**Remote controlled trench roller**

**Who needs it and why**
- Rental firms that supply pipe and cable crews. The operator must stay out of the trench.
- Hirers get ten minutes of instruction. Machines are dropped in by excavator, driven into trench walls and hosed down.

**What it must do**
- Compact clay and mixed backfill, in the 1.6 t class.
- Give two vibrating forces: at least 60 kN for clay, and at most 45 kN over fresh pipes.
- Climb a 45% ramp of firm soil.
- Work below 2 km/h and travel at 2.5 km/h or more.
- Turn with an inside radius of at most 1.8 m.
- Obey its operator from 15 m. Stop if the signal fails, the machine tips or the operator comes too close.

**Limits**
- Trench: 950 mm clear between the shoring plates.
- Length 2.25 m, height 1.45 m, mass 1.8 t ready to work.
- Air from 0 to 40 °C, mud, stones and pressure washing.
- 3,000 working hours before the vibrating parts are overhauled.

**What it must fit**
- One excavator hook, 40 mm thick at the tip. The machine must hang level within 5°.
- The fleet's 12 V starter battery, EN 50342 size L2: 242 x 175 x 190 mm.

**Volume and money**
- 200 a year.
- Factory cost at most €28,000.
- At most €80,000 of tooling for the whole machine.

**The maker**
- A steel fabricator that builds construction plant.
- None of its machines can take a finished frame for boring.
- Skilled fitters are scarce, so alignment by hand must be rare.

## Design

**1. Trench and ramp set the size**

The drums are 820 mm wide overall, which leaves 65 mm a side in a 950 mm trench. The body is 660 mm wide, so the steel drums meet the shoring before the body does.

At 1,628 kg, a 45% ramp with a rolling resistance of 0.15 asks 15.97 kN x (0.410 + 0.15 x 0.912) = 8.7 kN. On a radius of 278 mm over the pads that is 8.7 x 0.278 / 4 = 0.61 kN m a drum. If the downhill axle carries 70%, its drums need 0.85 kN m each.

**2. Turn without tearing up the layer**

- *A rigid frame with skid steering* needs no joint. At a grip of 0.6, its scrubbing moment is 16 x 0.6 x 0.525 = 5.0 kN m. The drums' middles lie only 217 mm from the centre line, so each drum would need 1.6 kN m, 2.6 times what the ramp asks. It loses.
- *Two frames with a central joint* need little force. With the axles 525 mm either side of the joint and 30° of lock, the inside radius is 525 / tan 15° - 410 = 1,549 mm.

A 50/25 mm cylinder at 100 bar pulls 14.7 kN. Its lever is 129 mm at the worse lock, which gives 1.9 kN m. Twisting one axle on standing drums asks about 0.52 x 16 x 0.6 x 0.217 = 1.1 kN m.

The facing walls are bent back 15° each. At full lock their flanks are parallel and about 29 mm apart, and welded blocks of 28.6 mm fill that gap as stops.

**3. A joint that needs no frame boring**

Bosses welded in and bored in line would need a machine that we lack. So the tongues and fork plates are finished loose and bolted to the walls with four M12 each. Spherical bearings take up the welding error.

The two 35 mm pins stand 283 mm apart. When the machine is lifted, the front half loads each with 8.3 kN x 525 / 283 = 15.4 kN, or 31 kN with a shock factor of 2. That bends a pin by 15.5 kN x 22 mm / 4,209 mm³ = 81 MPa, against a yield of 650 MPa or more for quenched and tempered 42CrMo4.

**4. Shake downward, not forward**

A single eccentric shaft per axle would push 36 kN fore and aft as well as down, against some 5 kN of grip. Each axle therefore has two shafts, geared 1:1 against each other, whose horizontal forces cancel.

A fixed half-round weight gives 2/3 x (72³ - 26³) x 118 x 7.1e-6 = 199 kg mm. Two loose weights on each shaft swing over by 160° when the rotation reverses. They bring the total to about 260 or 135 kg mm. At 42 Hz the four shafts give 0.26 x 264² x 4 = 72 kN, or 38 kN. The operator changes force by valve alone.

The nearer NJ 2208 bearing carries 10.1 kN. With a factor of 1.2 and a rating of about 81 kN, its life is (81 / 12.1)^(10/3) million turns, or 3,700 h.

**5. Keep the shaking out of engine and electronics**

The wheel motors bolt to the exciter case, so the force reaches the drums through metal. The frames rest on eight rubber mounts, 100 mm across. They give an estimated 5 mm under the frames' weight, so the frames bounce at about 7 Hz. At 42 Hz, 1 / ((42/7)² - 1) = 3% of the movement gets through. The axle plate's ears lie 33 mm under the floors.

**6. Drive in the mud**

A small motor with a reducer in each drum would add gears, seals and an oil fill to every corner. We buy 315 cm³ orbital motors with brake and bearings, and drive 1:1. At 200 bar each gives 315 x 20 / 6.28 x 0.87 = 870 N m, and 1,045 at 240 bar. A four-way flow divider gives each its own share, so a drum that slips cannot take all of the others' oil.

The drum shells are 12.7 mm S355 with 48 welded pads each. Scrapers run between the pad rows. Rubber cups close the drums' holes against stones.

**7. Share 52 N m of engine torque**

Three gear pumps of 7.2, 8.5 and 3 cm³ serve travel, vibration, and brakes with steering. Travel oil alone gives 7.2 x 2,600 x 0.9 / (4 x 315) = 13.4 rpm, or 1.4 km/h. With the vibration off, its oil is added, for 3.1 km/h.

A limiter holds the sum of cm³ x bar under 2,700, which is 48 N m at the pumps. On the ramp, travel takes about 149 bar, 10 of them for lines and divider, and steering 100. That leaves 156 bar for the exciters, which need an estimated 150; whether that is enough isn't shown until their pressure is measured.

**8. Nineteen lines through one joint**

Engine and pumps sit in front; valves, tanks and battery sit behind. The lines cross close to the steering axis, where they change length least. Eighteen are gripped in the front wall and hang in bends behind it. The 42 mm suction hose is too stiff for that, so it slides through a bush and has a bow under the engine.

**9. Covers that survive a hirer**

Sheet steel hoods dent and then no longer shut. Injection tools this large would use up the tooling money. The hoods are rotationally moulded HDPE, double-walled and 25 mm thick, and the tanks are moulded the same way. A stainless shield and a wrapped tail pipe keep the exhaust's heat off the plastic.

**10. Two ways to stop**

Stop button, radio contacts, tilt switch and hood switch form one chain. It drops a relay without the processor. Valves then centre, spring brakes close and the engine stops. The processor can switch off the same outputs itself.

**Making, at 200 a year**

- Tubs: S235, 7.94 mm, laser-cut and bent from one sheet each. Walls, floors and cheeks: S355, 12.7 mm.
- Axles: one design for both ends. One casting pattern serves all four exciter case halves, in ductile iron with 1.5° of draft.
- Shafts and loose weights: ductile iron castings, machined where they run.
- Gears and pins: 42CrMo4, turned, hardened and ground where they fit.
- Bought: engine, pumps, motors, valve block, cylinder, bearings, mounts, radio, hinges, struts, hoses.

**Assembly and service**

1. Weld and paint frames, axle plates and drums; bolt on tongues and fork plates.
2. Build the exciter shafts and close them between the dowelled case halves.
3. Add wheel motors, hoses, drums and scrapers.
4. Fill both frames and join them with the pins.
5. Lower them onto the axles; four M16 screws hold each axle, so it can be exchanged whole.
6. Lay the crossing lines, fit the hoods, fill and test.

Both hoods open 75°. The exciters' oil plugs are reached through the drums.

**Check against the brief**

- Trench, length, height, mass: met, at 820, 2,020 and 1,300 mm and 1,628 kg, of 950, 2,250, 1,450 and 1,800.
- Forces: met by calculation, 72 kN (60 or more) and 38 kN (45 or less). The density reached in clay and backfill is to be tested.
- Ramp: torque met by calculation, 0.85 of the 1.045 kN m peak, but the downhill drums use nearly all of their rated 870 N m, so the 70% has to be checked by weighing. The needed grip of 0.6 is to be tested.
- Speeds: met by calculation, 1.4 (under 2) and 3.1 km/h (2.5 or more).
- Turning: met, 1,549 of 1,800 mm.
- Radio range and stops: to be tested.
- 3,000 h: to be tested. Each exciter bearing is calculated for 3,700 h or more at full force, with a 10% risk of failure; for all eight together it is about a third by 3,000 h. The rental firms must tell us the hours at full force, or the bearings must grow. The life of the wheel motors' bearings, and the stress in the gears' hubs, which keep only 2.9 mm over the keyway, are still to be calculated.
- Air temperature: to be tested. At 0 °C the suction hose takes an estimated 0.2 of the 0.3 bar allowed. Frost needs thinner oil. Cooling at 40 °C is to be tested. The engine has almost no torque to spare and hot air takes some, so the limiter's 2,700 must be reset from its maker's figures.
- Mud and washing: to be tested. So are drops, knocks and the ten minutes of instruction.
- Hook: it fits, with a 54 mm hole; how far the rear wall bends under the eye is to be tested. Level hanging: to be tested; with an estimated 52% on the front axle the tilt is about 2°.
- Battery: met, its chocks leave 246 x 179 mm for 242 x 175.
- Maker: no frame is bored. Dowels set the case halves and pins the forks; a first build must show what is left to align by hand.
- Factory cost and tooling: not costed; both sums are due before release. Cut plate, one axle design, direct drive and rotational moulds serve them.

Trade-offs that I accept:

- The joint does not oscillate, so on rough ground a drum can lift.
- The 50 mm between the drums stays uncompacted until the next, offset pass.
- Many M6 screws engage for one diameter and rely on thread locker.

design.py (build123d, millimetres) builds the pieces and their assembly, and ends with product, the parts list, where each made piece names the folder of its shop programs. Its other words: bodies: what moves as one, the first standing still; joins: how the copies of a body hold; joints: a tree, each at 0 in the pose drawn; stops: copies that meet at the end of a range; loops: pins that close a linkage; couples: gears, screws, belts and cables; rolls: how it runs on the floor; cables: drawn only; order: each copy with the way it comes from, and how far; show: about six seconds of the product at work; along: threaded on before the wire is fixed; yearly: how many are made in a year; spec: the ratings, loads, sizes and flows of such a product; drives: what moves each axis; tolerances: datums, sizes and fits that matter, by piece. Part 1 of 5:

FILE: design.py
"""Radio-controlled articulated trench roller, 820 mm wide, 1.6 t.

The steering axis is the z axis and the grille looks toward -y. Both halves are drawn with their outer end toward -y;
the rear one is then turned about z. In an axle's own frame X points to the pivot, Y up and Z along the axle.
"""

from itertools import groupby
from math import acos, atan2, cos, degrees, radians, sin, sqrt, tan

from build123d import *


FRONT, REAR = HALVES = "front", "rear"
T2, T3, T5, T6, T8, T10, T13, T19, T25, T32 = 1.52, 3.04, 4.76, 6.35, 7.94, 9.53, 12.7, 19.05, 25.4, 31.75  # stock plate
WELD_GAP, TUBE_PLAY, BAR_PLAY = 0.1, 0.6, 2  # plates are clamped together in the jig; a tube or bar lies against one side of its larger hole
TIGHT, LEAD_IN = 0.03, 0.5  # TIGHT: interference of bearing seats (n6, P7), keys and dowels
DOWEL_PLAY, DOWEL_SLOT = 0.03, 1  # of two dowel holes, the second is drawn out toward and away from the first
CLEAR = {3: 3.2, 5: 5.5, 6: 6.6, 8: 9, 10: 11, 12: 13.5, 16: 17.5}  # clearance holes
PITCH = {3: 0.5, 4: 0.7, 5: 0.8, 6: 1, 8: 1.25, 10: 1.5, 12: 1.75, 16: 2}
HEXAGON = {6: (10, 4), 8: (13, 5.3), 10: (16, 6.4), 12: (18, 7.5), 16: (24, 10)}  # across flats, height of the head
SAE_PILOT, SAE_BOLTS, SAE_DEPTH, SAE_FLANGE, SAE_SHAFT = 82.55, 106.4, 6.4, 13, 31.8  # SAE A flange of the pumps and exciter motors
SPLINE_TEETH, SPLINE_PITCH, SPLINE_ANGLE = 9, 16, 30  # SAE A involute spline, 16/32 pitch, ANSI B92.1
SPLINE_SOCKET, SPLINE_SHAFT = (2.53, 12.9, 16.2), (2.45, 12.4, 15.46)  # space or tooth on the pitch circle, minor and major diameter

# Drums
AXLE_Y, HALF_WIDTH, DRUM_GAP, DRUM_R = 525, 410, 25, 262
PAD_H, PAD_BASE, PAD_TAPER, PADS, PAD_ROWS = 16, (66, 44), 4, 12, (73, 173, 273, 373)
AXLE_Z = DRUM_R + PAD_H
DISC_PLAY = 2  # on the diameter, for the rolled shell; a jig rounds it and holds the disc square and central by its pilot, and the fillet welds close the gap
DISC_X, COLLAR_D, COLLAR_WALL, COLLAR_PROUD, COLLAR_R, COLLARS, COLLAR_PHASE = 310, 82.55, 6.35, 20, 200, 6, 20
HUB_D, HUB_PILOT, HUB_FLANGE, HUB_CIRCLE, HUB_BOLTS = 90, 20, (158, 20), 130, 8  # the wheel motor's output flange
COLLAR_CUP, DIRT_RING, DIRT_RING_GAP = (2, 4, 1.2), (247, 9.525, T6), 33  # wall, floor, bead; inner radius, width, thickness; degrees left for the hose cover
MOTOR_FLANGE, MOTOR_R, MOTOR_JOURNAL, KEY_NOTCH = 18, 68, (75, 6, 18), 22  # journal: across, fillet, height of its inner end
PORT_PITCH, HOSE_NUTS = 40, {8: 17, 12: 17, 13: 17, 16: 22, 19: 27, 27: 36}  # 24 deg cone ends; across flats, by the line's outside
HOSE_TURN, MOTOR_KNEES, MOTOR_TAIL = 129, ((-54, 68), (-20, 110), (20, 110), (54, 68)), 36  # along the slot; across it and over the case; length
LINK_ANGLE, LINK_R, LINK_PORT, LINK_WINDOW, LEAK_PORT = 135, 148, (92, 16, 55), (64, 40, 12), (32, -88, 71)  # pipes between the motors

# Scrapers
SCRAPER_ANGLE, SCRAPER_APEX, SCRAPER_HALF_ANGLE, SCRAPER_BEND, SCRAPER_X = 21, 333, 40, 18, 360
TOOTH_W, TOOTH_TIP, TOOTH_ROOT = 42, 90, 65
SCRAPER_BOLT = (291, 84)

# Axles
AXLE_R, BAR_U, BAR_V, BAR_D, EAR_R = 252, 338, 255, 76.2, 50  # 33 under the floor, of which weight, full torque and vibration take 24
AXLE_T, CASE_SEAT, BAR_SCREW_ANGLE = 31, 214, 12  # over the ground seats of the case halves, and their half width; a screw in each ear holds the bar for welding
MOUNT_D, MOUNT_LENGTH, MOUNT_THREAD, CHEEK_X, LOBE_R = 100, 55, (16, 30), 230, 52
BAR_X = CHEEK_X - T13 - MOUNT_LENGTH
GUARD_U, GUARD_V, GUARD_HALF, GUARD_TAIL, GUARD_BEND, GUARD_THREAD = -424, (103, 223), (33, 86), 60, 8, (12, 24)
LOOP = [(-371, 35, 10), (-406, -30, 20), (-393, -62, 20), (-285, -102, 10)]
LOOP_EYE = [(-350, 22, 10), (-383, -38, 10), (-286, -74, 10), (-286, 10, 10)]
SLOT_ANGLE, SLOT_START, SLOT_W, LANE, LANE_X = 52, 140, 84, 17, 7.3  # the hoses' way into the drums
HOSE_BLOCK, HOSE_SQUEEZE, HOSE_PEG, HOSE_COVER, HOSE_COVER_BOLTS = (204, 264), 1, 18, (196, 245, 285, 68), (228, 55)  # along and across the slot

# Exciters
MODULE, TEETH, BACKLASH, GEAR_W, KEY = 3, 50, 0.2, 20, (12, 8)  # key: DIN 6885 A
SHAFT_U, SHAFT_V = MODULE * TEETH / 2, -127
BEARING = (40, 80, 23)  # NJ 2208
CAVITY_X, CAVITY_R, WAIST, CASE_R, CASE_H, CASE_FLANGE, CAST_DRAFT, CAST_FILLET = 97, 84, 120, 96, 114, 20, 1.5, 4
CASE_X = AXLE_T / 2 + CASE_H
CASE_BOLTS = [(0, -229), *((s * u, v) for u, v in ((185, -115), (128, -22), (62, 90)) for s in (1, -1))]
CASE_DOWELS, DOWEL, CASE_WEB = [(163, -62), (-163, -62)], (10, 60), 8
SPOT_FACE, COVER_THREAD, MOTOR_THREAD, COUNTERBORE = (26, 5), (8, 18), (12, 20), (15, 9)
CORD, GROOVE_W, GROOVE_DEPTH, SEAL_R, MOTOR_SEAL = 3, 4, 2.4, 90, 60
OIL_PLUG, PLUG_R, PLUG_ANGLES = (12, 1.5, 10), 74, (-90, -54, 15)  # DIN 906: drain, level and filler, in line with the drum's collars
MOTOR_PILOT, MOTOR_CIRCLE, POCKET_R, POCKET_FLOOR = (110, 10), 160, 52, 14
COVER_D, COVER_T, MOTOR_COVER_D, MOTOR_COVER_T, COVER_CIRCLE, COVER_RECESS = 122, 10, 130, 16, 104, (68, 2)
BEARING_X, BEARING_LIP, END_FLOAT = 100.5, 72, 0.6  # inner rings' faces; bore of the shoulder under each outer ring; float for heat
SEAT_X = BEARING_X + END_FLOAT / 2
SPIGOT = CASE_X - SEAT_X - BEARING[2] - 0.1
WEIGHT_R, WEIGHT_Z, CORE_D, JOURNAL, SHAFT_ENDS, THRUST_WASHER = 72, (-71.5, 46.5), 52, (45, 23), (-130, 124.5), (52, 6)
LOOSE_PLAY, LOOSE_BORE, LOOSE_HUB_D, LOOSE_STEP, TAB_ANGLE, TAB_R, TAB_H = 0.3, 45.1, 64, 1, 20, 46, 16
GEAR_Z, GEAR_KEY, KEY_DEPTHS = WEIGHT_Z[1] + JOURNAL[1], 22, (5, 3.3)
GEAR_HUB = 54  # as large as the rib of the bearing's inner ring, which it bears on
GEAR_PHASE = 90 / TEETH  # a quarter pitch, so that one wheel meshes with its own copy
SPLINE_DEPTH, SPLINE_PILOT, MOTOR_HOLE, CENTRE_HOLE = 18, 26, 40, (4, 8.5, 8)  # centre hole DIN 332 A: pilot, mouth, depth
GEAR_MOTOR_KNEES, GEAR_MOTOR_TAIL, GEAR_MOTOR_LEAK = [(s * PORT_PITCH / 2, 0, 112) for s in (-1, 1)], 34, (60, -30, LEAK_PORT[2] - MOTOR_COVER_T)

# Frames
BODY_X, TUB_BEND, FLOOR_Z = 330, 10, 616
DECK_Z = FLOOR_Z + T13
END_Y = {FRONT: -1055, REAR: -965}
RIM_Z, RIM_SLOPE = {FRONT: 722, REAR: 810}, {FRONT: 4, REAR: 0}
BEVEL, END_HEIGHT, BEVEL_DROP = {FRONT: 58, REAR: 75}, {FRONT: 170, REAR: 268}, {FRONT: 20, REAR: 40}
KINK_Y, PEAK = {FRONT: -384, REAR: -428}, {FRONT: (-127, 1068), REAR: (-194, 1058)}
ARCH = {FRONT: ((-841, 535), (-535, 606), (-226, 521)), REAR: ((-827, 502), (-535, 584), (-242, 515))}
SKIRT_TOP, SKIRT_LEG, SKIRT_SEAM = 597, 40, 1.5
VEE_Y, VEE_ANGLE, VEE_FLAT, WALL_X, WALL_BEND, WALL_FOOT = 15, 15, 130, 236, 21, 205
WALL_TOP, COLUMN_X, COLUMN_DROP = {FRONT: 1243, REAR: 1230}, 291, 44
HOSE_WINDOW, AIR_SLOTS, AIR_SLOT = (78, 638, 797), range(878, 1170, 56), (12, 180, 43)
RAM_WINDOW, FLOOR_WINDOW, FLOOR_WINDOW_Y = (98, 222, 642, 734), (28, -72, 72), {FRONT: -274, REAR: -320}
EYE_Z, EYE_R, EYE_HOLE, EYE_FOOT = 1255, 45, 54, 1020
LASHING = (-122, 255, 36)
SHELF, SHELF_DROP, CHEEK_STRIP, RIB_Y, RIB_Z = (165, 78), 11, 54, -125, {FRONT: 222, REAR: 246}
WINDOW_R, TRIM = 15, (2, 6)  # edge trim round the hoses' windows

# Steering
STEER, PIVOT_Z, LUG_R, LUG_FOOT = 30, (262, 545), 45, (100, 36)
LUG_BOLTS, LUG_THREAD = (-82, -48, 48, 82), (12, 25)
BALL, BALL_SPHERE = (35, 62, 22, 35), 53  # GE 35 FW-2RS: bore, outside, outer and inner width
TONGUE_LIP, FORK_PLAY, PIN_PLAY, PIN_HEAD, NOTCH, NOTCH_Z = 6, 0.5, 0.04, 15, 4, (-0.1, T6 + 0.2)
KEEPER, KEEPER_BOLT = (70, 28), 22
RAM_Z, RAM_FRONT, RAM_REAR, RAM_PIN, RAM_EYE, RAM_LUG = 680, (-160, 0), (-175, 420), 25, (28, 16), (32, 50)
RAM_BALL = (35.5, 20)  # GE 25 UK in each eye: sphere, width
RAM_BORE, RAM_ROD, RAM_D, RAM_BARREL, RAM_PORTS = 50, 25, 60, (30, 45, 240, 262), [(92, 44, -12), (112, 44, 12)]
STOP_X, STOP_Z, STOP_BAR = 190, 400, (28.575, 80)
LOCK_BAR, LOCK_BAR_Z, LOCK_STUD, COTTER = (240, 40, 6), 340, (28.575, 8, 20, 31), 3.5  # centres, width, slot; collar and pin, each across and up to; wire

# Hoods
HOOD_GAP, HOOD_T, HOOD_WALL, HOOD_LEAN, HOOD_DRAFT, HOOD_SETBACK, HOOD_EDGE_R, HOOD_RIM_R = 9, 25, 4, 14, 1, 4, 16, 7
HOOD_CORNER = {FRONT: ((271, -974), (238, -896)), REAR: ((255, -886), (258, -812))}  # bevel at the rim and 450 higher
ROOF_R, ROOF_APEX, ROOF_CHAMFER = 5080, (-190, 1221), {FRONT: (82, 58), REAR: (58, 52)}
HOOD_GROWTH = 7  # the middle of its edge at the pivot stands back from the wall's face, so that a hot hood clears the lifting eye
HUMP_X, HUMP_H, HUMP_Y, HUMP_SLOPE = 140, 18, -740, 20
REAR_ROOF = [(0, 1276), (-505, 1205), (-600, 1086), (-1000, 982)]
WINDOW_X, WINDOW_Z, CHEVRON = 192, {FRONT: 1126, REAR: 890}, {FRONT: 4, REAR: 0}
GRILLE_HALF, GRILLE_FOOT, GRILLE_TOP = 224, 16, {FRONT: 445, REAR: 115}
GRILLE_T = T5  # grille and hinge plate take the strut's thrust to the hinges
GRILLE_SCREWS = {FRONT: [(s * 212, v) for s in (1, -1) for v in range(40, 421, 95)],
                 REAR: [*((s * 212, v) for s in (1, -1) for v in (34, 68)), *((x, 102) for x in range(-212, 213, 106))]}
SLOT, SLOT_PITCH, SLOT_ROWS, SLOT_V = (76, 21), (89, 33.5), 10, 72
BADGE, BADGE_AT, BADGE_SCREWS = (404, 114, 20), (-600, 1023), (364, 72)
HANDLE_AT, HANDLE_SPAN, HANDLE_SLOPE = (-372, 932), 112, 48
HINGE_X, HINGE_W, HINGE_BOLTS, HINGE_AT, HINGE_UP, KNUCKLE_R, LEAF_V, LEAF_Y, LEAF_T = 122, 68, 35, (18, 4), 15, 7, 38, 40, (5, 10)
HOOD_OPEN = 75
STRUT_FOOT, STRUT_HEAD, STRUT_X = (150, -50), (489, 178), 287  # from the hinge
STRUT_TUBE, STRUT_EYE, STRUT_PIN, STRUT_SHOULDERS, STRUT_BOSS_D = (18, 270, 28), (20, 8), 10, (40, 10), 25.4
SHOULDER_HEAD, SHOULDER_THREAD = (16, 7), (8, 13)  # ISO 7379, shoulder 10
STRUT_ROWS, STRUT_EDGE, STRUT_WEB, HOOD_SLEEVE = ((42, -75), (42, -15), (26, 45)), 15, 18, (14, 22, 1.5)  # across and along the strut; sleeve, its flange
SLIDE_SCREW, SLIDE_HEAD, SLIDE_TRAVEL = (8, 5, 14), (16, 3.5), 5  # M6: shoulder across and high, length of thread
BUFFER_X, BUFFER_Y, HOOD_SWITCH_Y = 311, -480, -420
LOCK_ALONG, LOCK_IN, LOCK_REACH, LOCK_D, LOCK_DEPTH, LOCK_OPEN, LOCK_SLEEVE = 0.72, 45, 70, 19, 37, 60, 24.3
LOCK_FLATS, LOCK_PLATE, LOCK_SCREWS = 16, (80, 34, 12), [(0, 30), (0, -30)]
PANEL, PANEL_SCREWS, STOP_BUTTON_X, KEY_SWITCH_X, SWITCH_HOLE, SWITCH_ROOM = (440, 96, 12), (400, 64), 130, -130, 22.5, 40
RIVET_NUT, RIVET_LEGS = (9, 12, 14), 18  # M6, countersunk: hole, head, length; across its spread legs

# Engine bay
CRANK_Z, FAN_Z, BLOCK_Y, BLOCK_X, BELL_Y, BELL_R, BELL_CIRCLE = 830, 1020, (-640, -290), 115, -725, 150, 276
BELT_Y, PULLEYS = -250, ((0, CRANK_Z, 56), (0, FAN_Z, 42), (-175, 960, 32))
FEET_Y, FOOT_X, FOOT_W, FOOT_BOLT_Z, FOOT_BOLTS, ENGINE_MOUNT = (-328, -598), 180, 80, 778, 44, (76, 40)
MOUNT_TRAVEL = 1.5  # each way, from the engine's place at rest to the stops in its mounts
FLYWHEEL_Y, COUPLING_CIRCLE, PUMP_Y, PUMP_PORTS = -685, 150, BELL_Y - T13, (-790, -855, -918)
SILENCER, TAILPIPE, TAILPIPE_SLOPE, TAILPIPE_RUNS, TAILPIPE_BOLTS = (-195, -660, 1095), (31.75, 1.5, 63.5), 66, (50, 510), 64
STAY_Z, STAY_W, STAY_BOLTS, WEDGE_WASHER, WRAP = (750, 765, 782), (84, 44), 60, (8.7, 13.5, 2.5), (5, 18, 390)  # WRAP: thickness, from the flange, along the last run
SILENCER_R, SILENCER_LENGTH, GASKET, SHIELD_GAP, SHIELD_BOLTS, BELL_DOWEL = 55, 270, 1.5, 12, 180, (8, 24)
SHIELD_SKIRT, SHIELD_HOLE = 100, 9.5  # the holes have more play, as they lie either side of a bend
RADIATOR, RADIATOR_TAB, BOBBIN, BOBBIN_X, BOBBIN_Z = (200, 835, 1200, 62), (17, 3), (30, 30), 92, (812, 1222)
SHROUD_DEPTH, FAN_R, FAN_Y, FAN_GAP, FAN_RING, FAN_GUARD_SCREWS, CLINCH_HOLE = 66, 148, -192, 8, 36, (300, 300), 8.7
FAN_GUARD_SLOT, FAN_GUARD_WEB, FAN_GUARD_HOLE = 6, 2, 60
AIR_SEAL_T, AIR_SEAL_SQUEEZE, AIR_SEAL_Z, AIR_STRIP = 20, 6, (838, 1177), (198, 30, 19)  # AIR_STRIP: x, width, free thickness
CLAMP, CLAMP_BOLTS = (108, 634, 794, 32, 18), [(s * 92, z) for s in (1, -1) for z in (665, 765)]  # half width, from, to, thickness at the lines and at the bolts
SUMP_PORT, DRAIN_AT, DRAIN_HOLE, DRAIN_EARS, DRAIN_PORT = (75, -630, 660), (122, -932), 40, 70, (0, 36, 26)
PUMP_PORT_Z, PUMP_INLET, INLET_SLOPE, INLET_TAIL, FUEL_PORTS = 905, (40, -900, 812), 65, 62, [(228, -470, 925), (228, -440, 925)]
ENGINE_SPIGOTS, RADIATOR_SPIGOTS, COOLER_PORTS = [(40, -310, 1190), (150, -290, 915)], [(40, -165, 1218), (150, -165, 812)], [(-147, -170, 760), (-147, -170, 738)]
FILLER, OVERFLOW, BOTTLE, BOTTLE_NIPPLE = (44, 1236, 10), 8, ((-72, 14), (-95, 85), 68), (-29, 120, 34)  # cap: across, seat, height; hose; 1 l
STARTER_STUD, EARTH_STUD, ENGINE_PLUG, HOOD_PLUG = (-218, -480, 918), (-218, -520, 850), (-218, -440, 835), (-218, -416, 835)

# Rear bay
TANK, TANK_R, TANK_WALL, TANK_LENGTH, NECK = (200, 280), 25, 4, {"fuel": 490, "oil": 380}, (50, 24, 34)
TANK_PORT = {"fuel": (14, 6, 10), "leak": (18, 10, 16), "return": (26, 19, 27)}  # hole, bore, outside of the hose
DRAIN_BOSS, OUTLET_BOSS, BOSS_FLANGE = (16, 1.5, 24, 34), (48, 2, 60, 72), 6  # ports to ISO 6149: thread, pitch, spigot, flange
OUTLET_Z, OUTLET_BORE, OUTLET_ELBOW, STRAINER = 65, 32, (35, 46), (42, 160)
FUEL_AT, OIL_AT, FUEL_STRAPS, OIL_STRAPS = (0, 774), (175, 370), (-205, 205), (-85, 58)
TANK_PORTS = {"fuel": [("fuel", -50, -35, 180), ("fuel", -50, -70, 180)], "oil": [("leak", 55, 130, -90), ("return", -55, 130, -90)]}  # in the top: x, y, heading
TANK_DRAINS = {"fuel": (0, -175), "oil": (0, -80)}
STRAP_W, STRAP_FOOT, STRAP_BEND, STRAP_PAD, SIDE_PAD = 30, 20, 3, (140, 10, 7), (50, 3, 2)  # foam: length, free and fitted thickness
STRAP_PLAY = SIDE_PAD[2]
BATTERY, BATTERY_AT, CHOCK = (242, 175, 190), (-60, 578), (60, 40)  # EN 50342 size L2
BATTERY_BAR, BATTERY_PAD, BATTERY_MAT, TIE_ROD = (304, 38, 22, 4), 220, 3, (274, 230)  # length, width, height, bend; length; thickness; centres, length
VALVE_Z, VALVE_SIZE, VALVE_BOLTS, VALVE_FLANGE, VALVE_PORT_Y = 980, (164, 90, 244), (200, 194), 18, 178
VALVE_KNEE, VALVE_STEP, VALVE_TAIL, STEERING_PORTS = 178, 24, 20, [(-66, y, VALVE_Z - 138) for y in (86, 122)]
RETURN_PORT, VALVE_PLUG, ELBOW, POSTS = (108, 176, VALVE_Z + 45), (-142, 176, VALVE_Z + 58), (44, 36), (95, -55)
DOCK_AT, DOCK_SHELF, DOCK_WALL, DOCK_FLOOR, DOCK_SCREWS, TRANSMITTER = (195, 617, 760), (566, 636), 5, 12, 140, (190, 90, 100)
TRAY_Z, TRAY_X, TRAY_Y = 775, -82, (130, 380)
BOX, BOX_AT, BOX_LUGS, SMALL_BOBBIN = (126, 176, 56), (-250, 245), (90, 200), (20, 15)
BOARD, BOARD_HOLES, BOARD_Z = (100, 140, 1.6), (90, 130), 9
SOCKETS = {"engine": (-20, -48), "supply": (28, -48), "receiver": (28, -18), "tilt": (-24, -16), "horn": (-24, 12), "valves": (28, 40), "panel": (-20, 44)}  # on the board
M23, M12 = (23, 1, 27, 76), (12, 1, 15, 54)  # circular connectors, IEC 61076-2: thread, pitch, coupling nut, height of the plug
LID_SOCKETS = {"engine": (M23, -4, -58), "supply": (M23, 42, -58), "receiver": (M12, 42, -20), "tilt": (M12, -4, -10), "horn": (M12, -4, 22), "valves": (M23, 42, 54), "panel": (M12, -4, 54)}
LID_T, SOCKET_THREAD, PIGTAIL = 3, (4, 12), 4
FUSES_AT, ISOLATOR_AT, RECEIVER_AT, TILT_AT, HORN_AT = (-119, 205), (-134, 335), (0, 1148), (-98, 1160), (105, 1125)
EARS = {"fuses": 124, "isolator": 72, "receiver": 110, "tilt": 64}

# Hoses and cables
HOSE, FEED_HOSE, COOLER_HOSE, STEERING_HOSE, SUCTION_HOSE, DRAIN_HOSE, PIPE, BATTERY_CABLE = 13, 16, 19, 12, 42, 16, 8, 11
FUEL_HOSE, LEAK_HOSE, RETURN_HOSE = (TANK_PORT[kind][2] for kind in ("fuel", "leak", "return"))
DN6, DN10, DN12, DN10_TEXTILE, DN19, DN32 = 75, 90, 70, 60, 110, 130  # bend radii: EN 857 2SC for the first two, EN 854 2TE for the next three, and a wire-helix suction hose
LEADS = {"supply": 8, "engine": 12, "valves": 10, "receiver": 7, "tilt": 5, "horn": 5, "panel": 7}
EXCITER_RUN, SIDE_LANE, FUEL_LANE = 120, 256, 283
LANES = [(k - 1.5) * LANE for k in range(4)]
AXLE_ROWS, REAR_RISERS = (655, 673, 691, 709), (298, 314, 330, 346)
FRONT_KNEE, FRONT_RISE, REAR_BOW = 300, 65, 45  # slack for the axles' travel on their mounts: along the slot, and the slope from there; how far the risers lean back
FEED_X, FEED_ROWS, COOLER_X, FUEL_X, FUEL_ROWS, SUCTION_ROW, SUCTION_FLOOR = 26, (735, 716, 697), -28, 52, (746, 760), 664, 654
SUCTION_PLAY, SUCTION_BOW, SUCTION_BOW_Y, SUCTION_RISE_Y = 6, 70, (-690, -510, -320), 200  # in its bush; its slack under the engine, sideways and along; where it rises to the tank
CLIP_W, CLIP_T, CLIP_EYE = 15, 1.6, (14, 5.5)  # DIN 3016: width, thickness of the foot; the cable's axis from the screw and over the seat
HOOD_CLIPS, FLOOR_CLIPS = (-235, (630, 845)), (-262, (860, 460))  # the panel cable's x, and each clip's y
CABLE_X, BATTERY_ROWS, HARNESS_ROW = -42, (652, 671), 692


def sind(angle):
    return sin(radians(angle))


def cosd(angle):
    return cos(radians(angle))


def tand(angle):
    return tan(radians(angle))


def polar(r, angle):
    return r * cosd(angle), r * sind(angle)


def ring(diameter, count, first=0):
    return [polar(diameter / 2, first + k * 360 / count) for k in range(count)]


def corners(length, width):
    return [(a * length / 2, b * width / 2) for a in (-1, 1) for b in (-1, 1)]


def spot(origin, z=(0, 0, 1), x=None):
    return Location(Plane(origin, x_dir=x, z_dir=z))


def point(place, *xyz):
    return (place * Pos(*xyz)).position


def outline(points, inset=0):
    """A face through (x, y) or (x, y, corner radius), counter-clockwise; inset moves all its edges inward."""
    tips = [Vector(p[0], p[1]) for p in points]
    edges, ends = [], []
    for k, tip in enumerate(tips):
        a, b = (tip - tips[k - 1]).normalized(), (tips[(k + 1) % len(tips)] - tip).normalized()
        turn = atan2(a.cross(b).Z, a.dot(b))
        inward = Vector(-a.Y - b.Y, a.X + b.X).normalized()
        tip += inward * (inset / cos(turn / 2))
        way = 1 if turn > 0 else -1
        r = max(points[k][2] - way * inset, 0) if len(points[k]) > 2 else 0
        back = r * tan(abs(turn) / 2)
        ends.append((tip - a * back, tip + b * back))
        if back > 1e-6:
            edges.append(Edge.make_three_point_arc(ends[-1][0], tip + inward * (way * r * (1 / cos(turn / 2) - 1)), ends[-1][1]))
    edges += [Edge.make_line(ends[k - 1][1], ends[k][0]) for k in range(len(ends)) if (ends[k - 1][1] - ends[k][0]).length > 1e-6]
    face = Face(Wire(edges))
    return face if face.normal_at().Z > 0 else -face


def both_sides(points):
    """The right half of an outline, from the bottom up, and its mirror image."""
    return [*points, *((-p[0], *p[1:]) for p in reversed(points) if p[0])]


def oblong(length, width, r):
    return both_sides([(length / 2, -width / 2, r), (length / 2, width / 2, r)])


def pull(plane, points, depth, mode=Mode.ADD):
    """Extrudes an outline from a plane."""
    extrude(plane * outline(points), depth, dir=plane.z_dir, mode=mode)


def spin(points, plane=Plane.XY, mode=Mode.ADD):
    """Revolves a section (radius, height) about the plane's normal."""
    add(plane.location * Solid.revolve(Plane.XZ * outline(points), 360, Axis.Z), mode=mode)


def rod(start, end, d, mode=Mode.ADD):
    way = Vector(end) - Vector(start)
    add(Solid.make_cylinder(d / 2, way.length, Plane(start, z_dir=way)), mode=mode)


def block(x, y, z, r=0, mode=Mode.ADD):
    """A box between three pairs of coordinates, with its upright edges rounded."""
    pull(Plane(((x[0] + x[1]) / 2, (y[0] + y[1]) / 2, z[0])), oblong(abs(x[1] - x[0]), abs(y[1] - y[0]), r), z[1] - z[0], mode)


def bores(places, d, depth, plane=Plane.XY):
    """Flat-bottomed holes from a plane, against its normal."""
    add([Solid.make_cylinder(d / 2, depth, Plane(plane.from_local_coords(p), z_dir=-plane.z_dir)) for p in places], mode=Mode.SUBTRACT)


def dowel_slot(places, d, depth):
    """Draws out the second of two dowel holes along the line between them, from z = 0 up."""
    first, second = (Vector(p) for p in places)
    extrude(Plane(second, second - first, (0, 0, 1)) * outline(oblong(d + DOWEL_SLOT, d, d / 2)), depth, dir=(0, 0, 1), mode=Mode.SUBTRACT)


def lead_in(places, d, plane=Plane.XY):
    """Chamfers the mouths of bores."""
    for p in places:
        spin([(0, 0), (0, -LEAD_IN), (d / 2, -LEAD_IN), (d / 2 + LEAD_IN, 0)], Plane(plane.from_local_coords(p), z_dir=plane.z_dir), Mode.SUBTRACT)


def tapped(places, d, depth, plane=Plane.XY):
    """Blind tapped holes: the thread, three pitches of core hole and the drill's point."""
    core, deep = (d - PITCH[d]) / 2, depth + 3 * PITCH[d]
    for p in places:
        spin([(0, 0), (0, -deep - core / tand(59)), (core, -deep), (core, -depth), (d / 2, -depth), (d / 2, 0)], Plane(plane.from_local_coords(p), z_dir=plane.z_dir), Mode.SUBTRACT)


def fold(plane, a, b, angle, radius, t):
    """Bends the sheet that lies on the plane about its edge a to b, which has the sheet on its left; a positive angle folds up.
    Gives the flange's plane: its origin at b, x back along the edge, y away from the bend."""
    a, b, up = plane.from_local_coords(a), plane.from_local_coords(b), plane.z_dir
    axis = Axis(a + up * (t + radius if angle > 0 else -radius), a - b if angle > 0 else b - a)
    add(Solid.revolve(Face(Wire.make_polygon([a, b, b + up * t, a + up * t])), abs(angle), axis))
    return Plane(axis.position + (b - axis.position).rotate(Axis((0, 0, 0), axis.direction), abs(angle)), a - b, up.rotate(Axis((0, 0, 0), axis.direction), abs(angle)))


def setback(angle, radius, t):
    """From the start of a bend to its outer corner."""
    return (radius + t) * tand(angle / 2)


def drafted(section, z0, z1, hollow=False):
    """A cast wall from z0 to z1, which narrows away from z0; section gives its outline for an inset."""
    ends = [Plane.XY.offset(z) * section(inset) for z, inset in ((z0, 0), (z1, abs(z1 - z0) * tand(CAST_DRAFT)))]
    add(Solid.make_loft([face.outer_wire() for face in ends], ruled=True), mode=Mode.SUBTRACT if hollow else Mode.ADD)


def creases(solid, angle):
    """Each edge at which two faces meet by more than the angle, with their normals there."""
    sides = {}
    for face in solid.faces():
        for edge in face.edges():
            sides.setdefault(edge, []).append(face.normal_at(edge @ 0.5))
    return [(edge, *normals) for edge, normals in sides.items() if len(normals) == 2 and normals[0].get_angle(normals[1]) > angle]


def spline(width, minor, major):
    """The involute outline of a splined shaft, or of its socket."""
    pitch_d = SPLINE_TEETH * 25.4 / SPLINE_PITCH
    roll = lambda d: acos(pitch_d * cosd(SPLINE_ANGLE) / d)
    half = lambda d: degrees(width / pitch_d + tan(roll(pitch_d)) - roll(pitch_d) - tan(roll(d)) + roll(d))
    flank = [minor, (minor + pitch_d) / 2, pitch_d, (pitch_d + major) / 2, major]
    return [polar(d / 2, k * 360 / SPLINE_TEETH + s * half(d)) for k in range(SPLINE_TEETH) for s in (-1, 1) for d in flank[::-s]]


def hexagon(flats):
    return ring(flats / cosd(30), 6)


def tangent(centre, r, start, hand):
    """The direction from a point along a tangent to a circle, which then lies on the left (1) or the right (-1)."""
    way = Vector(centre) - Vector(start)
    return way.normalized().rotate(Axis.Z, -hand * (90 - degrees(acos(r / way.length))))


def lug(r, foot):
    """A lug with a round head about the origin, on the points of its foot, which run from left to right below it."""
    left, right = Vector(foot[0][:2]), Vector(foot[-1][:2])
    up_right, up_left = tangent((0, 0), r, right, 1), tangent((0, 0), r, left, -1)
    return [*foot, *((*tuple(p + way * ((r - p.Y) / way.Y))[:2], r) for p, way in ((right, up_right), (left, up_left)))]


# ---------------------------------------------------------------- drums and scrapers

HUB_HOLES = ring(HUB_CIRCLE, HUB_BOLTS, 180 / HUB_BOLTS)


def make_drum_shell():
    with BuildPart() as shell:
        with BuildSketch():
            Circle(DRUM_R)
            Circle(DRUM_R - T13, mode=Mode.SUBTRACT)
        extrude(amount=HALF_WIDTH - DRUM_GAP)
    return shell.part


def make_drum_disc():
    with BuildPart() as disc:
        with BuildSketch():
            Circle(DRUM_R - T13 - DISC_PLAY / 2)
            Circle(HUB_D / 2 + 0.35, mode=Mode.SUBTRACT)
            with Locations(ring(2 * (COLLAR_R - WELD_GAP) + TUBE_PLAY, COLLARS, COLLAR_PHASE)):
                Circle((COLLAR_D + TUBE_PLAY) / 2, mode=Mode.SUBTRACT)
            with Locations(HUB_HOLES):
                Circle(CLEAR[12] / 2, mode=Mode.SUBTRACT)
        extrude(amount=T19)
    return disc.part


def make_collar():
    with BuildPart() as collar:
        with BuildSketch():
            Circle(COLLAR_D / 2)
            Circle(COLLAR_D / 2 - COLLAR_WALL, mode=Mode.SUBTRACT)
        extrude(amount=T19 + COLLAR_PROUD)
    return collar.part


def drum_round(r):
    """A cylinder about the drum's axis, in a pad's coordinates."""
    return Solid.make_cylinder(r, 200, Plane((0, 100, -DRUM_R), z_dir=(0, -1, 0)))


def make_pad():
    with BuildPart() as pad:
        for z, inset in ((-PAD_H / 4, -PAD_TAPER / 4), (PAD_H * 5 / 4, PAD_TAPER * 5 / 4)):
            with BuildSketch(Plane.XY.offset(z)):
                add(outline(oblong(*PAD_BASE, 9), inset))
        loft(ruled=True)
        add(drum_round(DRUM_R + PAD_H), mode=Mode.INTERSECT)
        fillet(pad.faces().sort_by(Axis.Z)[-1].edges(), 2)
        add(drum_round(DRUM_R), mode=Mode.SUBTRACT)
    return pad.part


def make_dirt_ring():
    """Lies on the axle plate, facing the drum's edge, and leaves a slit of 2.8 mm: what gets in also passes the 4.6 mm under the exciter case"""
    r, width, t = DIRT_RING
    with BuildPart() as hoop:
        with BuildSketch(Plane.XZ):
            with Locations((r + width / 2, t / 2)):
                Rectangle(width, t)
        revolve(axis=Axis.Z, revolution_arc=360 - DIRT_RING_GAP)
    return hoop.part


SCRAPER_ROOT_X = T32 / 2 + T10


def make_scraper():
    """A V about the axle's X axis, with teeth between the rows of pads on both legs."""
    length, start = SCRAPER_X - SCRAPER_ROOT_X, SCRAPER_BEND / tand(SCRAPER_HALF_ANGLE)
    root, tip = TOOTH_ROOT - start, TOOTH_TIP - start
    lanes = [(a + b) / 2 - SCRAPER_ROOT_X for a, b in zip(PAD_ROWS, PAD_ROWS[1:])]
    teeth = [p for z in lanes for p in ((z - TOOTH_W / 2, root, 4), (z - TOOTH_W / 2, tip, 5), (z + TOOTH_W / 2, tip, 5), (z + TOOTH_W / 2, root, 4))]
    leg = [(0, 0), (0, root), *teeth, (length, root, 5), (length, 0)]
    along, out = Vector(-cosd(SCRAPER_HALF_ANGLE), sind(SCRAPER_HALF_ANGLE)), Vector(sind(SCRAPER_HALF_ANGLE), cosd(SCRAPER_HALF_ANGLE))
    upper = Plane(Vector(SCRAPER_APEX, 0) + along * start + out * T8, (0, 0, 1), -out)
    with BuildPart() as scraper:
        pull(upper, leg, T8)
        lower = fold(upper, (0, 0), (length, 0), 180 - 2 * SCRAPER_HALF_ANGLE, SCRAPER_BEND, T8)
        pull(lower, [(length - p[0], *p[1:]) for p in leg], T8)
    return scraper.part


def make_scraper_flange():
    u, v = SCRAPER_BOLT
    with BuildPart() as flange:
        pull(Plane.XY, [(u - 19, -v - 19, 16), (u + 16, -v - 19, 16), (SCRAPER_APEX + 12, 0, 60), (u + 16, v + 19, 16), (u - 19, v + 19, 16)], T10)
        bores([(u, v), (u, -v)], CLEAR[12], T10, Plane.XY.offset(T10))
    return flange.part


# ---------------------------------------------------------------- axles and exciters

SHAFTS = [(SHAFT_U, SHAFT_V), (-SHAFT_U, SHAFT_V)]
SCRAPERS = [Rot(0, 0, SCRAPER_ANGLE), Rot(0, 0, 180 - SCRAPER_ANGLE)]
SCRAPER_HOLES = [tuple(point(turn, SCRAPER_BOLT[0], s * SCRAPER_BOLT[1]))[:2] for turn in SCRAPERS for s in (1, -1)]
GUARD_SEAT = Plane((GUARD_U + 25, GUARD_V[0] - 25, 0), (0, 0, 1), (-1, -1, 0))
BARS, SLOT_PLACE = [(BAR_U, BAR_V), (-BAR_U, BAR_V)], Rot(0, 0, SLOT_ANGLE)
BAR_SEATS = [Plane(bar, (0, 0, 1), polar(1, angle)) for bar, angle in zip(BARS, (BAR_SCREW_ANGLE, 180 - BAR_SCREW_ANGLE))]
COVER_BOLTS = [(HOSE_COVER_BOLTS[0], s * HOSE_COVER_BOLTS[1]) for s in (1, -1)]
PLUG_HOLES = [tuple(Vector(SHAFTS[0]) + Vector(polar(PLUG_R, angle)))[:2] for angle in PLUG_ANGLES]
PLUG_TAP, PLUG_DEPTH = OIL_PLUG[2] + 4, CASE_X - CAVITY_X + CAST_FILLET
COVER_HOLES = ring(COVER_CIRCLE, 4, 45)
COVER_TAPS = [(u + a, v + b) for u, v in SHAFTS for a, b in COVER_HOLES]


def lobes(r):
    """Two circles about the exciter shafts, blended at their waist."""
    angle = degrees(acos(SHAFT_U / WAIST))
    x, y, neck = SHAFT_U - r * cosd(angle), r * sind(angle), WAIST * sind(angle) - (WAIST - r)
    points = [(x, -y), (SHAFT_U + r, 0), (x, y), (0, neck), (-x, y), (-SHAFT_U - r, 0), (-x, -y), (0, -neck), (x, -y)]
    return Pos(0, SHAFT_V) * Face(Wire([Edge.make_three_point_arc(*points[k:k + 3]) for k in range(0, 8, 2)]))


def seal_path(r):
    """Round both exciter shafts without a waist, so that the stretched O-ring stays in its groove."""
    return Pos(0, SHAFT_V) * outline(oblong(2 * (SHAFT_U + r), 2 * r, r))


def axle_blank():
    """The axle plate with the holes that run through it."""
    ear_top, ear_end = BAR_V + EAR_R, BAR_U + EAR_R
    inner = [(200, -130), (330, 0, 40), (330, 130, 60), (ear_end, 215, 40), (ear_end, ear_top, EAR_R), (200, ear_top), (0, AXLE_R - 20)]
    outer = [(-200, 280, 80), (-290, ear_top, 60), (-ear_end, ear_top, EAR_R), (-ear_end, GUARD_V[1] + 8, 12), (GUARD_U, GUARD_V[1] - 12, 10),
             (GUARD_U, GUARD_V[0], GUARD_BEND + 2), (GUARD_U + 53, GUARD_V[0] - 53), *LOOP, (-200, -102)]
    with BuildPart(mode=Mode.PRIVATE) as plate:
        with BuildSketch():
            Circle(AXLE_R)
            add([outline(inner + outer)])
            add([lobes(CAVITY_R), outline(LOOP_EYE), Rot(0, 0, LINK_ANGLE - 90) * Pos(0, LINK_R + 3) * outline(oblong(*LINK_WINDOW))], mode=Mode.SUBTRACT)
            with Locations([seat.offset(BAR_PLAY / 2 - WELD_GAP).origin for seat in BAR_SEATS]):
                Circle((BAR_D + BAR_PLAY) / 2, mode=Mode.SUBTRACT)
            add(SLOT_PLACE * outline([(SLOT_START, -SLOT_W / 2, 15), (600, -SLOT_W / 2), (600, 220), (270, 220), (270, SLOT_W / 2), (SLOT_START, SLOT_W / 2, 15)]), mode=Mode.SUBTRACT)
        extrude(amount=T32 / 2, both=True)
        face = Plane.XY.offset(T32 / 2)
        bores(CASE_BOLTS + SCRAPER_HOLES, CLEAR[12], T32, face)
        bores(CASE_DOWELS, DOWEL[0] - TIGHT, T32, face)
        bores(COVER_BOLTS, 8, T32, face.rotated((0, 0, SLOT_ANGLE)))
    return plate.part


def make_axle_plate():
    with BuildPart() as plate:
        add(axle_blank())
        for z in (AXLE_T / 2, -AXLE_T / 2 - T32):
            block((-CASE_SEAT, CASE_SEAT), (-AXLE_R - 1, BAR_V + EAR_R), (z, z + T32), mode=Mode.SUBTRACT)
        tapped([(0, 0)], *GUARD_THREAD, GUARD_SEAT)
        for seat in BAR_SEATS:
            bores([(0, 0)], 8, EAR_R - BAR_D / 2, seat.offset(EAR_R))
    return plate.part


def make_hose_cover():
    """Closes the slot on either side, so that neither the drum's edge nor stones reach the hoses."""
    start, waist, end, half = HOSE_COVER
    with BuildPart() as cover:
        pull(Plane.XY, [(start, -half, 10), (waist, -half, 20), (end, -SLOT_W / 2 - 4, 8), (end, SLOT_W / 2 + 4, 8), (waist, half, 20), (start, half, 10)], T6)
        bores(COVER_BOLTS, CLEAR[8], T6, Plane.XY.offset(T6))
        bores([(sum(HOSE_BLOCK) / 2, 0)], HOSE_PEG, T6, Plane.XY.offset(T6))
    return cover.part


def make_cross_bar():
    with BuildPart() as bar:
        Cylinder(BAR_D / 2, 2 * BAR_X)
        chamfer(bar.edges().filter_by(GeomType.CIRCLE), 1)
        for way in (1, -1):
            tapped([(0, 0)], *MOUNT_THREAD, Plane((0, 0, way * BAR_X), z_dir=(0, 0, way)))
    return bar.part


def make_guard():
    narrow, wide = GUARD_HALF
    low = GUARD_V[0] + GUARD_BEND * tand(22.5)
    upright = Plane((GUARD_U - T6, low, 0), (0, 0, -1), (1, 0, 0))
    with BuildPart() as guard:
        pull(upright, both_sides([(narrow, 0), (wide + 4, GUARD_V[1] - low, 5)]), T6)
        tail = fold(upright, (-narrow, 0), (narrow, 0), 45, GUARD_BEND, T6)
        pull(tail, [(0, 0), (2 * narrow, 0), (2 * narrow - 10, GUARD_TAIL, 6), (10, GUARD_TAIL, 6)], T6)
        bores([(0, 0)], CLEAR[12], T6, GUARD_SEAT.offset(T6))
    return guard.part


def case_tower(inset):
    with BuildSketch(mode=Mode.PRIVATE) as tower:
        add([lobes(CASE_R - inset), outline([(*p, 18) for p in ring(MOTOR_CIRCLE + 36 * sqrt(2), 4)], inset)])
        fillet([v for v in tower.vertices() if 40 < abs(v.X) < 90 and -60 < v.Y < -25], 12 + inset)
    return tower.face()


def case_flange(inset):
    with BuildSketch(mode=Mode.PRIVATE) as flange:
        add(outline(both_sides([(206, -300), (206, -108, 25), (78, 110, 25)]), inset))
        add(Face(Wire.make_circle(AXLE_R - 7 - inset)), rotation=90, mode=Mode.INTERSECT)
    return flange.face()


def case_cavity():
    """The oil room. A boss in its roof keeps the lowest of the wheel motor's threads blind."""
    roof = CAVITY_X - AXLE_T / 2
    with BuildPart(mode=Mode.PRIVATE) as cavity:
        drafted(lambda inset: lobes(CAVITY_R - inset), -3, roof)
        fillet(cavity.edges().group_by(Axis.Z)[-1], CAST_FILLET)
        spin([(0, -5), (12, -5, 2), (13.5, 1), (0, 1)], Plane((0, -MOTOR_CIRCLE / 2, roof)), Mode.SUBTRACT)
    return cavity.part


def case_casting(stock=0):
    """One half of the exciter case as cast; its joint face is z = 0. The stock lies on both faces, and a web closes each bearing bore."""
    depth, top = CAVITY_X - AXLE_T / 2, CASE_H + 3
    with BuildPart(mode=Mode.PRIVATE) as casting:
        drafted(case_flange, -3, CASE_FLANGE)
        drafted(case_tower, CASE_FLANGE - 1, top)
        fillet(casting.faces().filter_by_position(Axis.Z, CASE_FLANGE - 0.01, CASE_FLANGE + 0.01)[0].inner_wires()[0].edges(), CAST_FILLET)
        add(case_cavity(), mode=Mode.SUBTRACT)
        spin([(0, POCKET_FLOOR), (POCKET_R + 1 - (top - POCKET_FLOOR) * tand(CAST_DRAFT), POCKET_FLOOR, CAST_FILLET), (POCKET_R + 1, top), (0, top)], mode=Mode.SUBTRACT)
        for at in SHAFTS:
            drafted(lambda inset: Pos(at) * Face(Wire.make_circle(BEARING[1] / 2 - 2 - inset)), top, depth + CASE_WEB, hollow=True)
        block((-300, 300), (-300, 300), (-stock, CASE_H + stock), mode=Mode.INTERSECT)
    return casting.part


def make_exciter_case():
    top = Plane.XY.offset(CASE_H)
    with BuildPart() as case:
        add(case_casting())
        extrude(seal_path(SEAL_R + GROOVE_W / 2) - seal_path(SEAL_R - GROOVE_W / 2), GROOVE_DEPTH, dir=(0, 0, 1), mode=Mode.SUBTRACT)
        bores(SHAFTS, BEARING_LIP, CASE_H / 2, top)
        bores(SHAFTS, BEARING[1] - TIGHT, CASE_X - SEAT_X, top)
        bores(SHAFTS, BEARING[1] + 2 * GROOVE_W, GROOVE_DEPTH, top)
        lead_in(SHAFTS, BEARING[1] - TIGHT, top.offset(-GROOVE_DEPTH))
        bores([(0, 0)], *MOTOR_PILOT, top)
        lead_in([(0, 0)], MOTOR_PILOT[0], top)
        bores(CASE_BOLTS, CLEAR[12], CASE_FLANGE, Plane.XY.offset(CASE_FLANGE))
        bores(CASE_BOLTS, SPOT_FACE[0], SPOT_FACE[1] + 5, Plane.XY.offset(CASE_FLANGE + 5))
        bores(CASE_DOWELS, DOWEL[0] + DOWEL_PLAY, CASE_FLANGE, Plane.XY.offset(CASE_FLANGE))
        dowel_slot(CASE_DOWELS, DOWEL[0] + DOWEL_PLAY, CASE_FLANGE)
        tapped(COVER_TAPS, *COVER_THREAD, top)
        tapped(ring(MOTOR_CIRCLE, 4), *MOTOR_THREAD, top)
        bores(PLUG_HOLES, OIL_PLUG[0], PLUG_TAP, top)
        bores(PLUG_HOLES, OIL_PLUG[0] - OIL_PLUG[1], PLUG_DEPTH, top)
    return case.part


def make_case_seal():
    with BuildPart() as seal:
        path = seal_path(SEAL_R).outer_wire()
        with BuildSketch(Plane(path @ 0, z_dir=path % 0)):
            Circle(CORD / 2)
        sweep(path=path)
    return seal.part


def shaft_profile():
    (low, high), (d, width), seat = WEIGHT_Z, JOURNAL, (BEARING[0] + TIGHT) / 2
    left = [(seat - 1, SHAFT_ENDS[0]), (seat, SHAFT_ENDS[0] + 1), (seat, low - width), (d / 2, low - width), (d / 2, low)]
    right = [(d / 2, high), (d / 2, high + width), (seat, high + width), (seat, SHAFT_ENDS[1] - 1), (seat - 1, SHAFT_ENDS[1])]
    return left, right

def weight_section():
    with BuildSketch(mode=Mode.PRIVATE) as section:
        Circle(WEIGHT_R)
        split(bisect_by=Plane.XZ)
        Circle(CORE_D / 2)
        fillet([v for v in section.vertices() if abs(v.X) < WEIGHT_R - 1], CAST_FILLET)
    return section.face()


def make_eccentric_shaft():
    left, right = shaft_profile()
    with BuildPart() as shaft:
        spin([(0, SHAFT_ENDS[0]), *left, *right, (0, SHAFT_ENDS[1])])
        extrude(Pos(0, 0, WEIGHT_Z[0]) * weight_section(), WEIGHT_Z[1] - WEIGHT_Z[0], dir=(0, 0, 1))
        with BuildSketch(Plane((0, BEARING[0] / 2 - KEY_DEPTHS[0], (GEAR_Z + BEARING_X) / 2), (0, 0, 1), (0, 1, 0))):
            SlotOverall(GEAR_KEY, KEY[0] - TIGHT)  # DIN 6885, P9
        extrude(amount=6, mode=Mode.SUBTRACT)
        pull(Plane.XY.offset(SHAFT_ENDS[0]), spline(*SPLINE_SOCKET), SPLINE_DEPTH, Mode.SUBTRACT)
        r, floor = SPLINE_SOCKET[1] / 2, SHAFT_ENDS[0] + SPLINE_PILOT
        spin([(0, SHAFT_ENDS[0]), (r, SHAFT_ENDS[0]), (r, floor), (0, floor + r / tand(59))], mode=Mode.SUBTRACT)
        (pilot, mouth, depth), end = CENTRE_HOLE, SHAFT_ENDS[1]
        spin([(0, end), (0, end - depth - pilot / 2 / tand(59)), (pilot / 2, end - depth), (pilot / 2, end - (mouth - pilot) / 2 / tand(30)), (mouth / 2, end)], mode=Mode.SUBTRACT)
    return shaft.part


LOOSE_WIDTH = JOURNAL[1] - 2 * LOOSE_PLAY


def loose_casting(hand, stock=0):
    """A loose weight as cast, with its tab on the right (1) or left (-1). The stock lies on the hub's faces."""
    width = LOOSE_WIDTH

    def plate(inset):
        with BuildSketch(mode=Mode.PRIVATE) as sketch:
            add(Face(Wire.make_circle(WEIGHT_R - inset)), rotation=90)
            add(outline([(-100, -100), (100, -100), polar(100, TAB_ANGLE), (0, 0), (-100, 0)], inset), mode=Mode.INTERSECT)
            add(Face(Wire.make_circle(LOOSE_HUB_D / 2 + 2 - inset)), rotation=-90)
        return sketch.face()

    def tab(inset):
        return outline([(TAB_R, 0, 2), (WEIGHT_R - 2, 0, 2), (*polar(WEIGHT_R - 2, TAB_ANGLE), 2), (*polar(TAB_R, TAB_ANGLE), 2)], inset)

    with BuildPart(mode=Mode.PRIVATE) as casting:
        drafted(plate, LOOSE_STEP, width - LOOSE_STEP)
        drafted(tab, LOOSE_STEP, -TAB_H)
        r = LOOSE_HUB_D / 2
        spin([(0, -stock), (r - stock / 10 - 0.1, -stock), (r, LOOSE_STEP), (r, width - LOOSE_STEP), (r - stock / 10 - 0.1, width + stock), (0, width + stock)])
        if hand < 0:
            mirror(about=Plane.YZ, mode=Mode.REPLACE)
    return casting.part


def make_loose_weight(hand):
    with BuildPart() as weight:
        add(loose_casting(hand))
        Cylinder(LOOSE_BORE / 2, 4 * JOURNAL[1], mode=Mode.SUBTRACT)
    return weight.part


def make_right_weight():
    return make_loose_weight(1)


def make_left_weight():
    return make_loose_weight(-1)


def gear_blank():
    tip, hub, length = MODULE * (TEETH + 2) / 2, GEAR_HUB / 2, BEARING_X - GEAR_Z
    return [(tip - 0.5, 0), (tip, 0.5), (tip, GEAR_W - 0.5), (tip - 0.5, GEAR_W), (hub, GEAR_W), (hub, length - 0.5), (hub - 0.5, length)]


def make_gear():
    pitch_r = MODULE * TEETH / 2
    base, root, tip = pitch_r * cosd(20), pitch_r - 1.25 * MODULE, pitch_r + MODULE + 0.2
    involute = lambda r: degrees(tan(acos(base / r)) - acos(base / r))
    half_gap = lambda r: 90 / TEETH + degrees(BACKLASH / 2 / pitch_r) + involute(r) - involute(pitch_r)
    with BuildPart() as gear:
        r, length = BEARING[0] / 2, BEARING_X - GEAR_Z
        spin([*gear_blank(), (r + 0.5, length), (r, length - 0.5), (r, 0.5), (r + 0.5, 0)])
        with BuildSketch(mode=Mode.PRIVATE) as gap:
            with BuildLine():
                flanks = [ThreePointArc(*(polar(r, s * half_gap(r)) for r in (root, pitch_r, tip))) for s in (1, -1)]
                Line(flanks[0] @ 0, flanks[1] @ 0)
                Line(flanks[0] @ 1, flanks[1] @ 1)
            make_face()
        extrude([Rot(0, 0, (k + 0.5) * 360 / TEETH) * gap.face() for k in range(TEETH)], GEAR_W, dir=(0, 0, 1), mode=Mode.SUBTRACT)
        pull(Plane.XY.rotated((0, 0, GEAR_PHASE)), both_sides([(KEY[0] / 2, 0), (KEY[0] / 2, r + KEY_DEPTHS[1])]), length, Mode.SUBTRACT)
    return gear.part


def cover_profile(d, t):
    """From the recess over the shaft's end, past the spigot that holds the bearing, round the flange."""
    r, (recess, depth) = BEARING[1] / 2 - 0.05, COVER_RECESS
    return [(recess / 2, depth), (recess / 2, -SPIGOT), (r - 1, -SPIGOT), (r, 1 - SPIGOT), (r, 0), (d / 2, 0), (d / 2, t - 1), (d / 2 - 1, t)]


def make_blind_cover():
    with BuildPart() as cover:
        spin([(0, COVER_RECESS[1]), *cover_profile(COVER_D, COVER_T), (0, COVER_T)])
        bores(COVER_HOLES, CLEAR[8], COVER_T, Plane.XY.offset(COVER_T))
    return cover.part


PILOT_FACE = MOTOR_COVER_T - SAE_DEPTH + 0.2  # the end of the motor's pilot, which presses on the O-ring


def motor_seat_profile():
    t, r, seal, floor = MOTOR_COVER_T, SAE_PILOT / 2, MOTOR_SEAL / 2 + CORD, PILOT_FACE - GROOVE_DEPTH
    return [(r + LEAD_IN, t), (r, t - LEAD_IN), (r, t - SAE_DEPTH), (seal, t - SAE_DEPTH), (seal, floor), (MOTOR_HOLE / 2, floor)]


def make_motor_cover():
    t, face = MOTOR_COVER_T, Plane.XY.offset(MOTOR_COVER_T)
    with BuildPart() as cover:
        spin([(MOTOR_HOLE / 2, COVER_RECESS[1]), *cover_profile(MOTOR_COVER_D, t), *motor_seat_profile()])
        bores(COVER_HOLES, CLEAR[8], t, face)
        bores(COVER_HOLES, *COUNTERBORE, face)
        bores(ring(SAE_BOLTS, 2), 10, t, face)
    return cover.part


# ---------------------------------------------------------------- frames

WALL_Y = -VEE_Y - VEE_FLAT * tand(VEE_ANGLE)
WALL_INSIDE = WALL_Y - T13
CORNER_Y = -VEE_Y - BODY_X * tand(VEE_ANGLE) - setback(90 - VEE_ANGLE, TUB_BEND, T8)
FACET = Plane((VEE_FLAT, WALL_Y, 0), (cosd(VEE_ANGLE), -sind(VEE_ANGLE), 0), (-sind(VEE_ANGLE), -cosd(VEE_ANGLE), 0))


def vee_y(x):
    return -VEE_Y - max(abs(x), VEE_FLAT) * tand(VEE_ANGLE)


def rim_z(half, y):
    return RIM_Z[half] + (y - END_Y[half]) * tand(RIM_SLOPE[half])


def end_inside(half, z):
    return END_Y[half] + (RIM_Z[half] - z) * tand(RIM_SLOPE[half]) + T8 / cosd(RIM_SLOPE[half])


def facet_run(x):
    """How far the tub's last flange runs, from the end of its corner bend to x."""
    return (BODY_X - x) / cosd(VEE_ANGLE) - setback(90 - VEE_ANGLE, TUB_BEND, T8)


def make_tub(half):
    back, slope, height = setback(45, TUB_BEND, T8), RIM_SLOPE[half], END_HEIGHT[half]
    end = Plane((0, END_Y[half], RIM_Z[half]), (1, 0, 0), (0, cosd(slope), sind(slope)))
    flat, bevel_length = BODY_X - BEVEL[half] - back, BEVEL[half] * sqrt(2) - 2 * back
    (peak_y, peak_z), arch = PEAK[half], ARCH[half]
    low = arch[2][1] if half == FRONT else SKIRT_TOP
    notch = [] if half == FRONT else [(CORNER_Y - SKIRT_LEG, low), (CORNER_Y - SKIRT_LEG, arch[2][1])]
    with BuildPart() as tub:
        pull(end, [(0, 0), (flat, 0), (flat, height), (0, height)], T8)
        bevel = fold(end, (flat, 0), (flat, height), 45, TUB_BEND, T8)
        pull(bevel, [(0, 0), (height, 0), (height, bevel_length), (-BEVEL_DROP[half], bevel_length)], T8)
        side = fold(bevel, (height, bevel_length), (-BEVEL_DROP[half], bevel_length), 45, TUB_BEND, T8)
        on_side = lambda y, z: tuple(side.to_local_coords(Vector(BODY_X, y, z)))[:2]
        edge = [on_side(*p) for p in [(CORNER_Y, peak_z), (CORNER_Y, low), *notch, arch[2], arch[0]]]
        with BuildSketch(side):
            add(outline([(0, 0), (height + BEVEL_DROP[half], 0), (*on_side(KINK_Y[half], rim_z(half, KINK_Y[half])), 20), (*on_side(peak_y, peak_z), 10), *edge]))
            with BuildLine():
                ThreePointArc(*(on_side(*p) for p in arch))
                Line(on_side(*arch[0]), on_side(*arch[2]))
            make_face(mode=Mode.SUBTRACT)
        extrude(amount=T8)
        facet = fold(side, edge[0], edge[1], 90 - VEE_ANGLE, TUB_BEND, T8)
        far, near, top = facet_run(WALL_X) - WELD_GAP, facet_run(COLUMN_X), WALL_TOP[half] - low
        pull(facet, [(0, 0), (peak_z - low, 0), (peak_z - low, near, 4), (top - COLUMN_DROP, near, 6), (top, far), (0, far)], T8)
        mirror(about=Plane.YZ)
        for at in flank_pins(half):
            bores([(0, 0)], SHOULDER_HEAD[0] + 1, T8, Plane(at))  # the pin's head lies sunk in the side
    return tub.part


def make_front_tub():
    return make_tub(FRONT)


def make_rear_tub():
    return make_tub(REAR)


SKIRT_H = SKIRT_TOP - SKIRT_SEAM - ARCH[REAR][2][1]


def make_corner_skirt():
    side, run = Plane((BODY_X, CORNER_Y, 0), (0, 0, 1), (-1, 0, 0)), facet_run(WALL_X) - WELD_GAP
    with BuildPart() as skirt:
        pull(side, both_sides([(SKIRT_H / 2, WELD_GAP - SKIRT_LEG), (SKIRT_H / 2, 0)]), T8)
        facet = fold(side, (SKIRT_H / 2, 0), (-SKIRT_H / 2, 0), 90 - VEE_ANGLE, TUB_BEND, T8)
        pull(facet, [(0, 0), (SKIRT_H, 0), (SKIRT_H, run), (0, run)], T8)
    return skirt.part


def wall_window(x0, x1, z0, z1, r):
    """A window that runs through the wall's bends, with its ends square to the plate."""
    ends = [x for x in (x0, x1) if abs(x) > VEE_FLAT]
    middle = [(x, z, r * (abs(x) < VEE_FLAT)) for x, z in ((max(x0, -VEE_FLAT - 12), z0), (min(x1, VEE_FLAT + 12), z0), (min(x1, VEE_FLAT + 12), z1), (max(x0, -VEE_FLAT - 12), z1))]
    pull(Plane.XZ, middle, 100, Mode.SUBTRACT)
    for x in ends:
        run = (abs(x) - VEE_FLAT) / cosd(VEE_ANGLE)
        cutter = Solid.extrude(FACET.offset(-1) * outline([(8, z0), (run, z0, r), (run, z1, r), (8, z1)]), FACET.z_dir * (T13 + 2))
        add(cutter if x > 0 else cutter.mirror(Plane.YZ), mode=Mode.SUBTRACT)


FORK_Z = (BALL[3] / 2 + FORK_PLAY, -BALL[3] / 2 - FORK_PLAY - T25)  # the fork plates' undersides, from the bearing's middle
WALL_HOLES = {
    FRONT: {8: [(s * BOBBIN_X, z) for z in BOBBIN_Z for s in (1, -1)], 10: CLAMP_BOLTS, CLEAR[12]: [(x, z) for z in PIVOT_Z for x in LUG_BOLTS]},
    REAR: {10: [(x, VALVE_Z + z) for x, z in corners(*VALVE_BOLTS)], CLEAR[12]: [(x, z + low + T25 / 2) for z in PIVOT_Z for low in FORK_Z for x in LUG_BOLTS],
           6: [*((RECEIVER_AT[0] + s * EARS["receiver"] / 2, RECEIVER_AT[1]) for s in (1, -1)), *((-TILT_AT[0], TILT_AT[1] + s * EARS["tilt"] / 2) for s in (1, -1)), (-HORN_AT[0], HORN_AT[1])]},
}


def make_wall(half):
    back, height = setback(VEE_ANGLE, WALL_BEND, T13), WALL_TOP[half] - WALL_FOOT
    middle, flat = Plane.XZ.offset(-WALL_Y), VEE_FLAT - back
    run = (WALL_X - VEE_FLAT) / cosd(VEE_ANGLE) - back
    with BuildPart() as wall:
        pull(middle, [(0, WALL_FOOT), (flat, WALL_FOOT), (flat, WALL_TOP[half]), (0, WALL_TOP[half])], T13)
        facet = fold(middle, (flat, WALL_FOOT), (flat, WALL_TOP[half]), VEE_ANGLE, WALL_BEND, T13)
        pull(facet, [(0, 0), (height, 0), (height, run, 8), (0, run)], T13)
        mirror(about=Plane.YZ)
        wall_window(-HOSE_WINDOW[0], *HOSE_WINDOW, WINDOW_R)
        if half == FRONT:
            inner, outer, height = AIR_SLOT
            for z in AIR_SLOTS:
                for ends in ((-outer, -inner), (inner, outer)):
                    wall_window(*ends, z - height / 2, z + height / 2, 12)
        else:
            wall_window(*RAM_WINDOW, 10)
        for d, places in WALL_HOLES[half].items():
            bores(places, d, T13, middle.offset(T13))
    return wall.part


def make_front_wall():
    return make_wall(FRONT)


def make_rear_wall():
    return make_wall(REAR)


def inside_wall(x, gap=WELD_GAP):
    """The edge of a plate that butts against the wall, from x to the middle."""
    shift = T13 + gap
    return [(x, vee_y(x) - shift / cosd(VEE_ANGLE)), (VEE_FLAT - shift * tand(VEE_ANGLE / 2), WALL_Y - shift, WALL_BEND)]


FUEL_PLACE, OIL_PLACE, BATTERY_PLACE = Pos(*FUEL_AT, DECK_Z) * Rot(0, 0, 90), Pos(*OIL_AT, DECK_Z), Pos(*BATTERY_AT, DECK_Z + BATTERY_MAT)
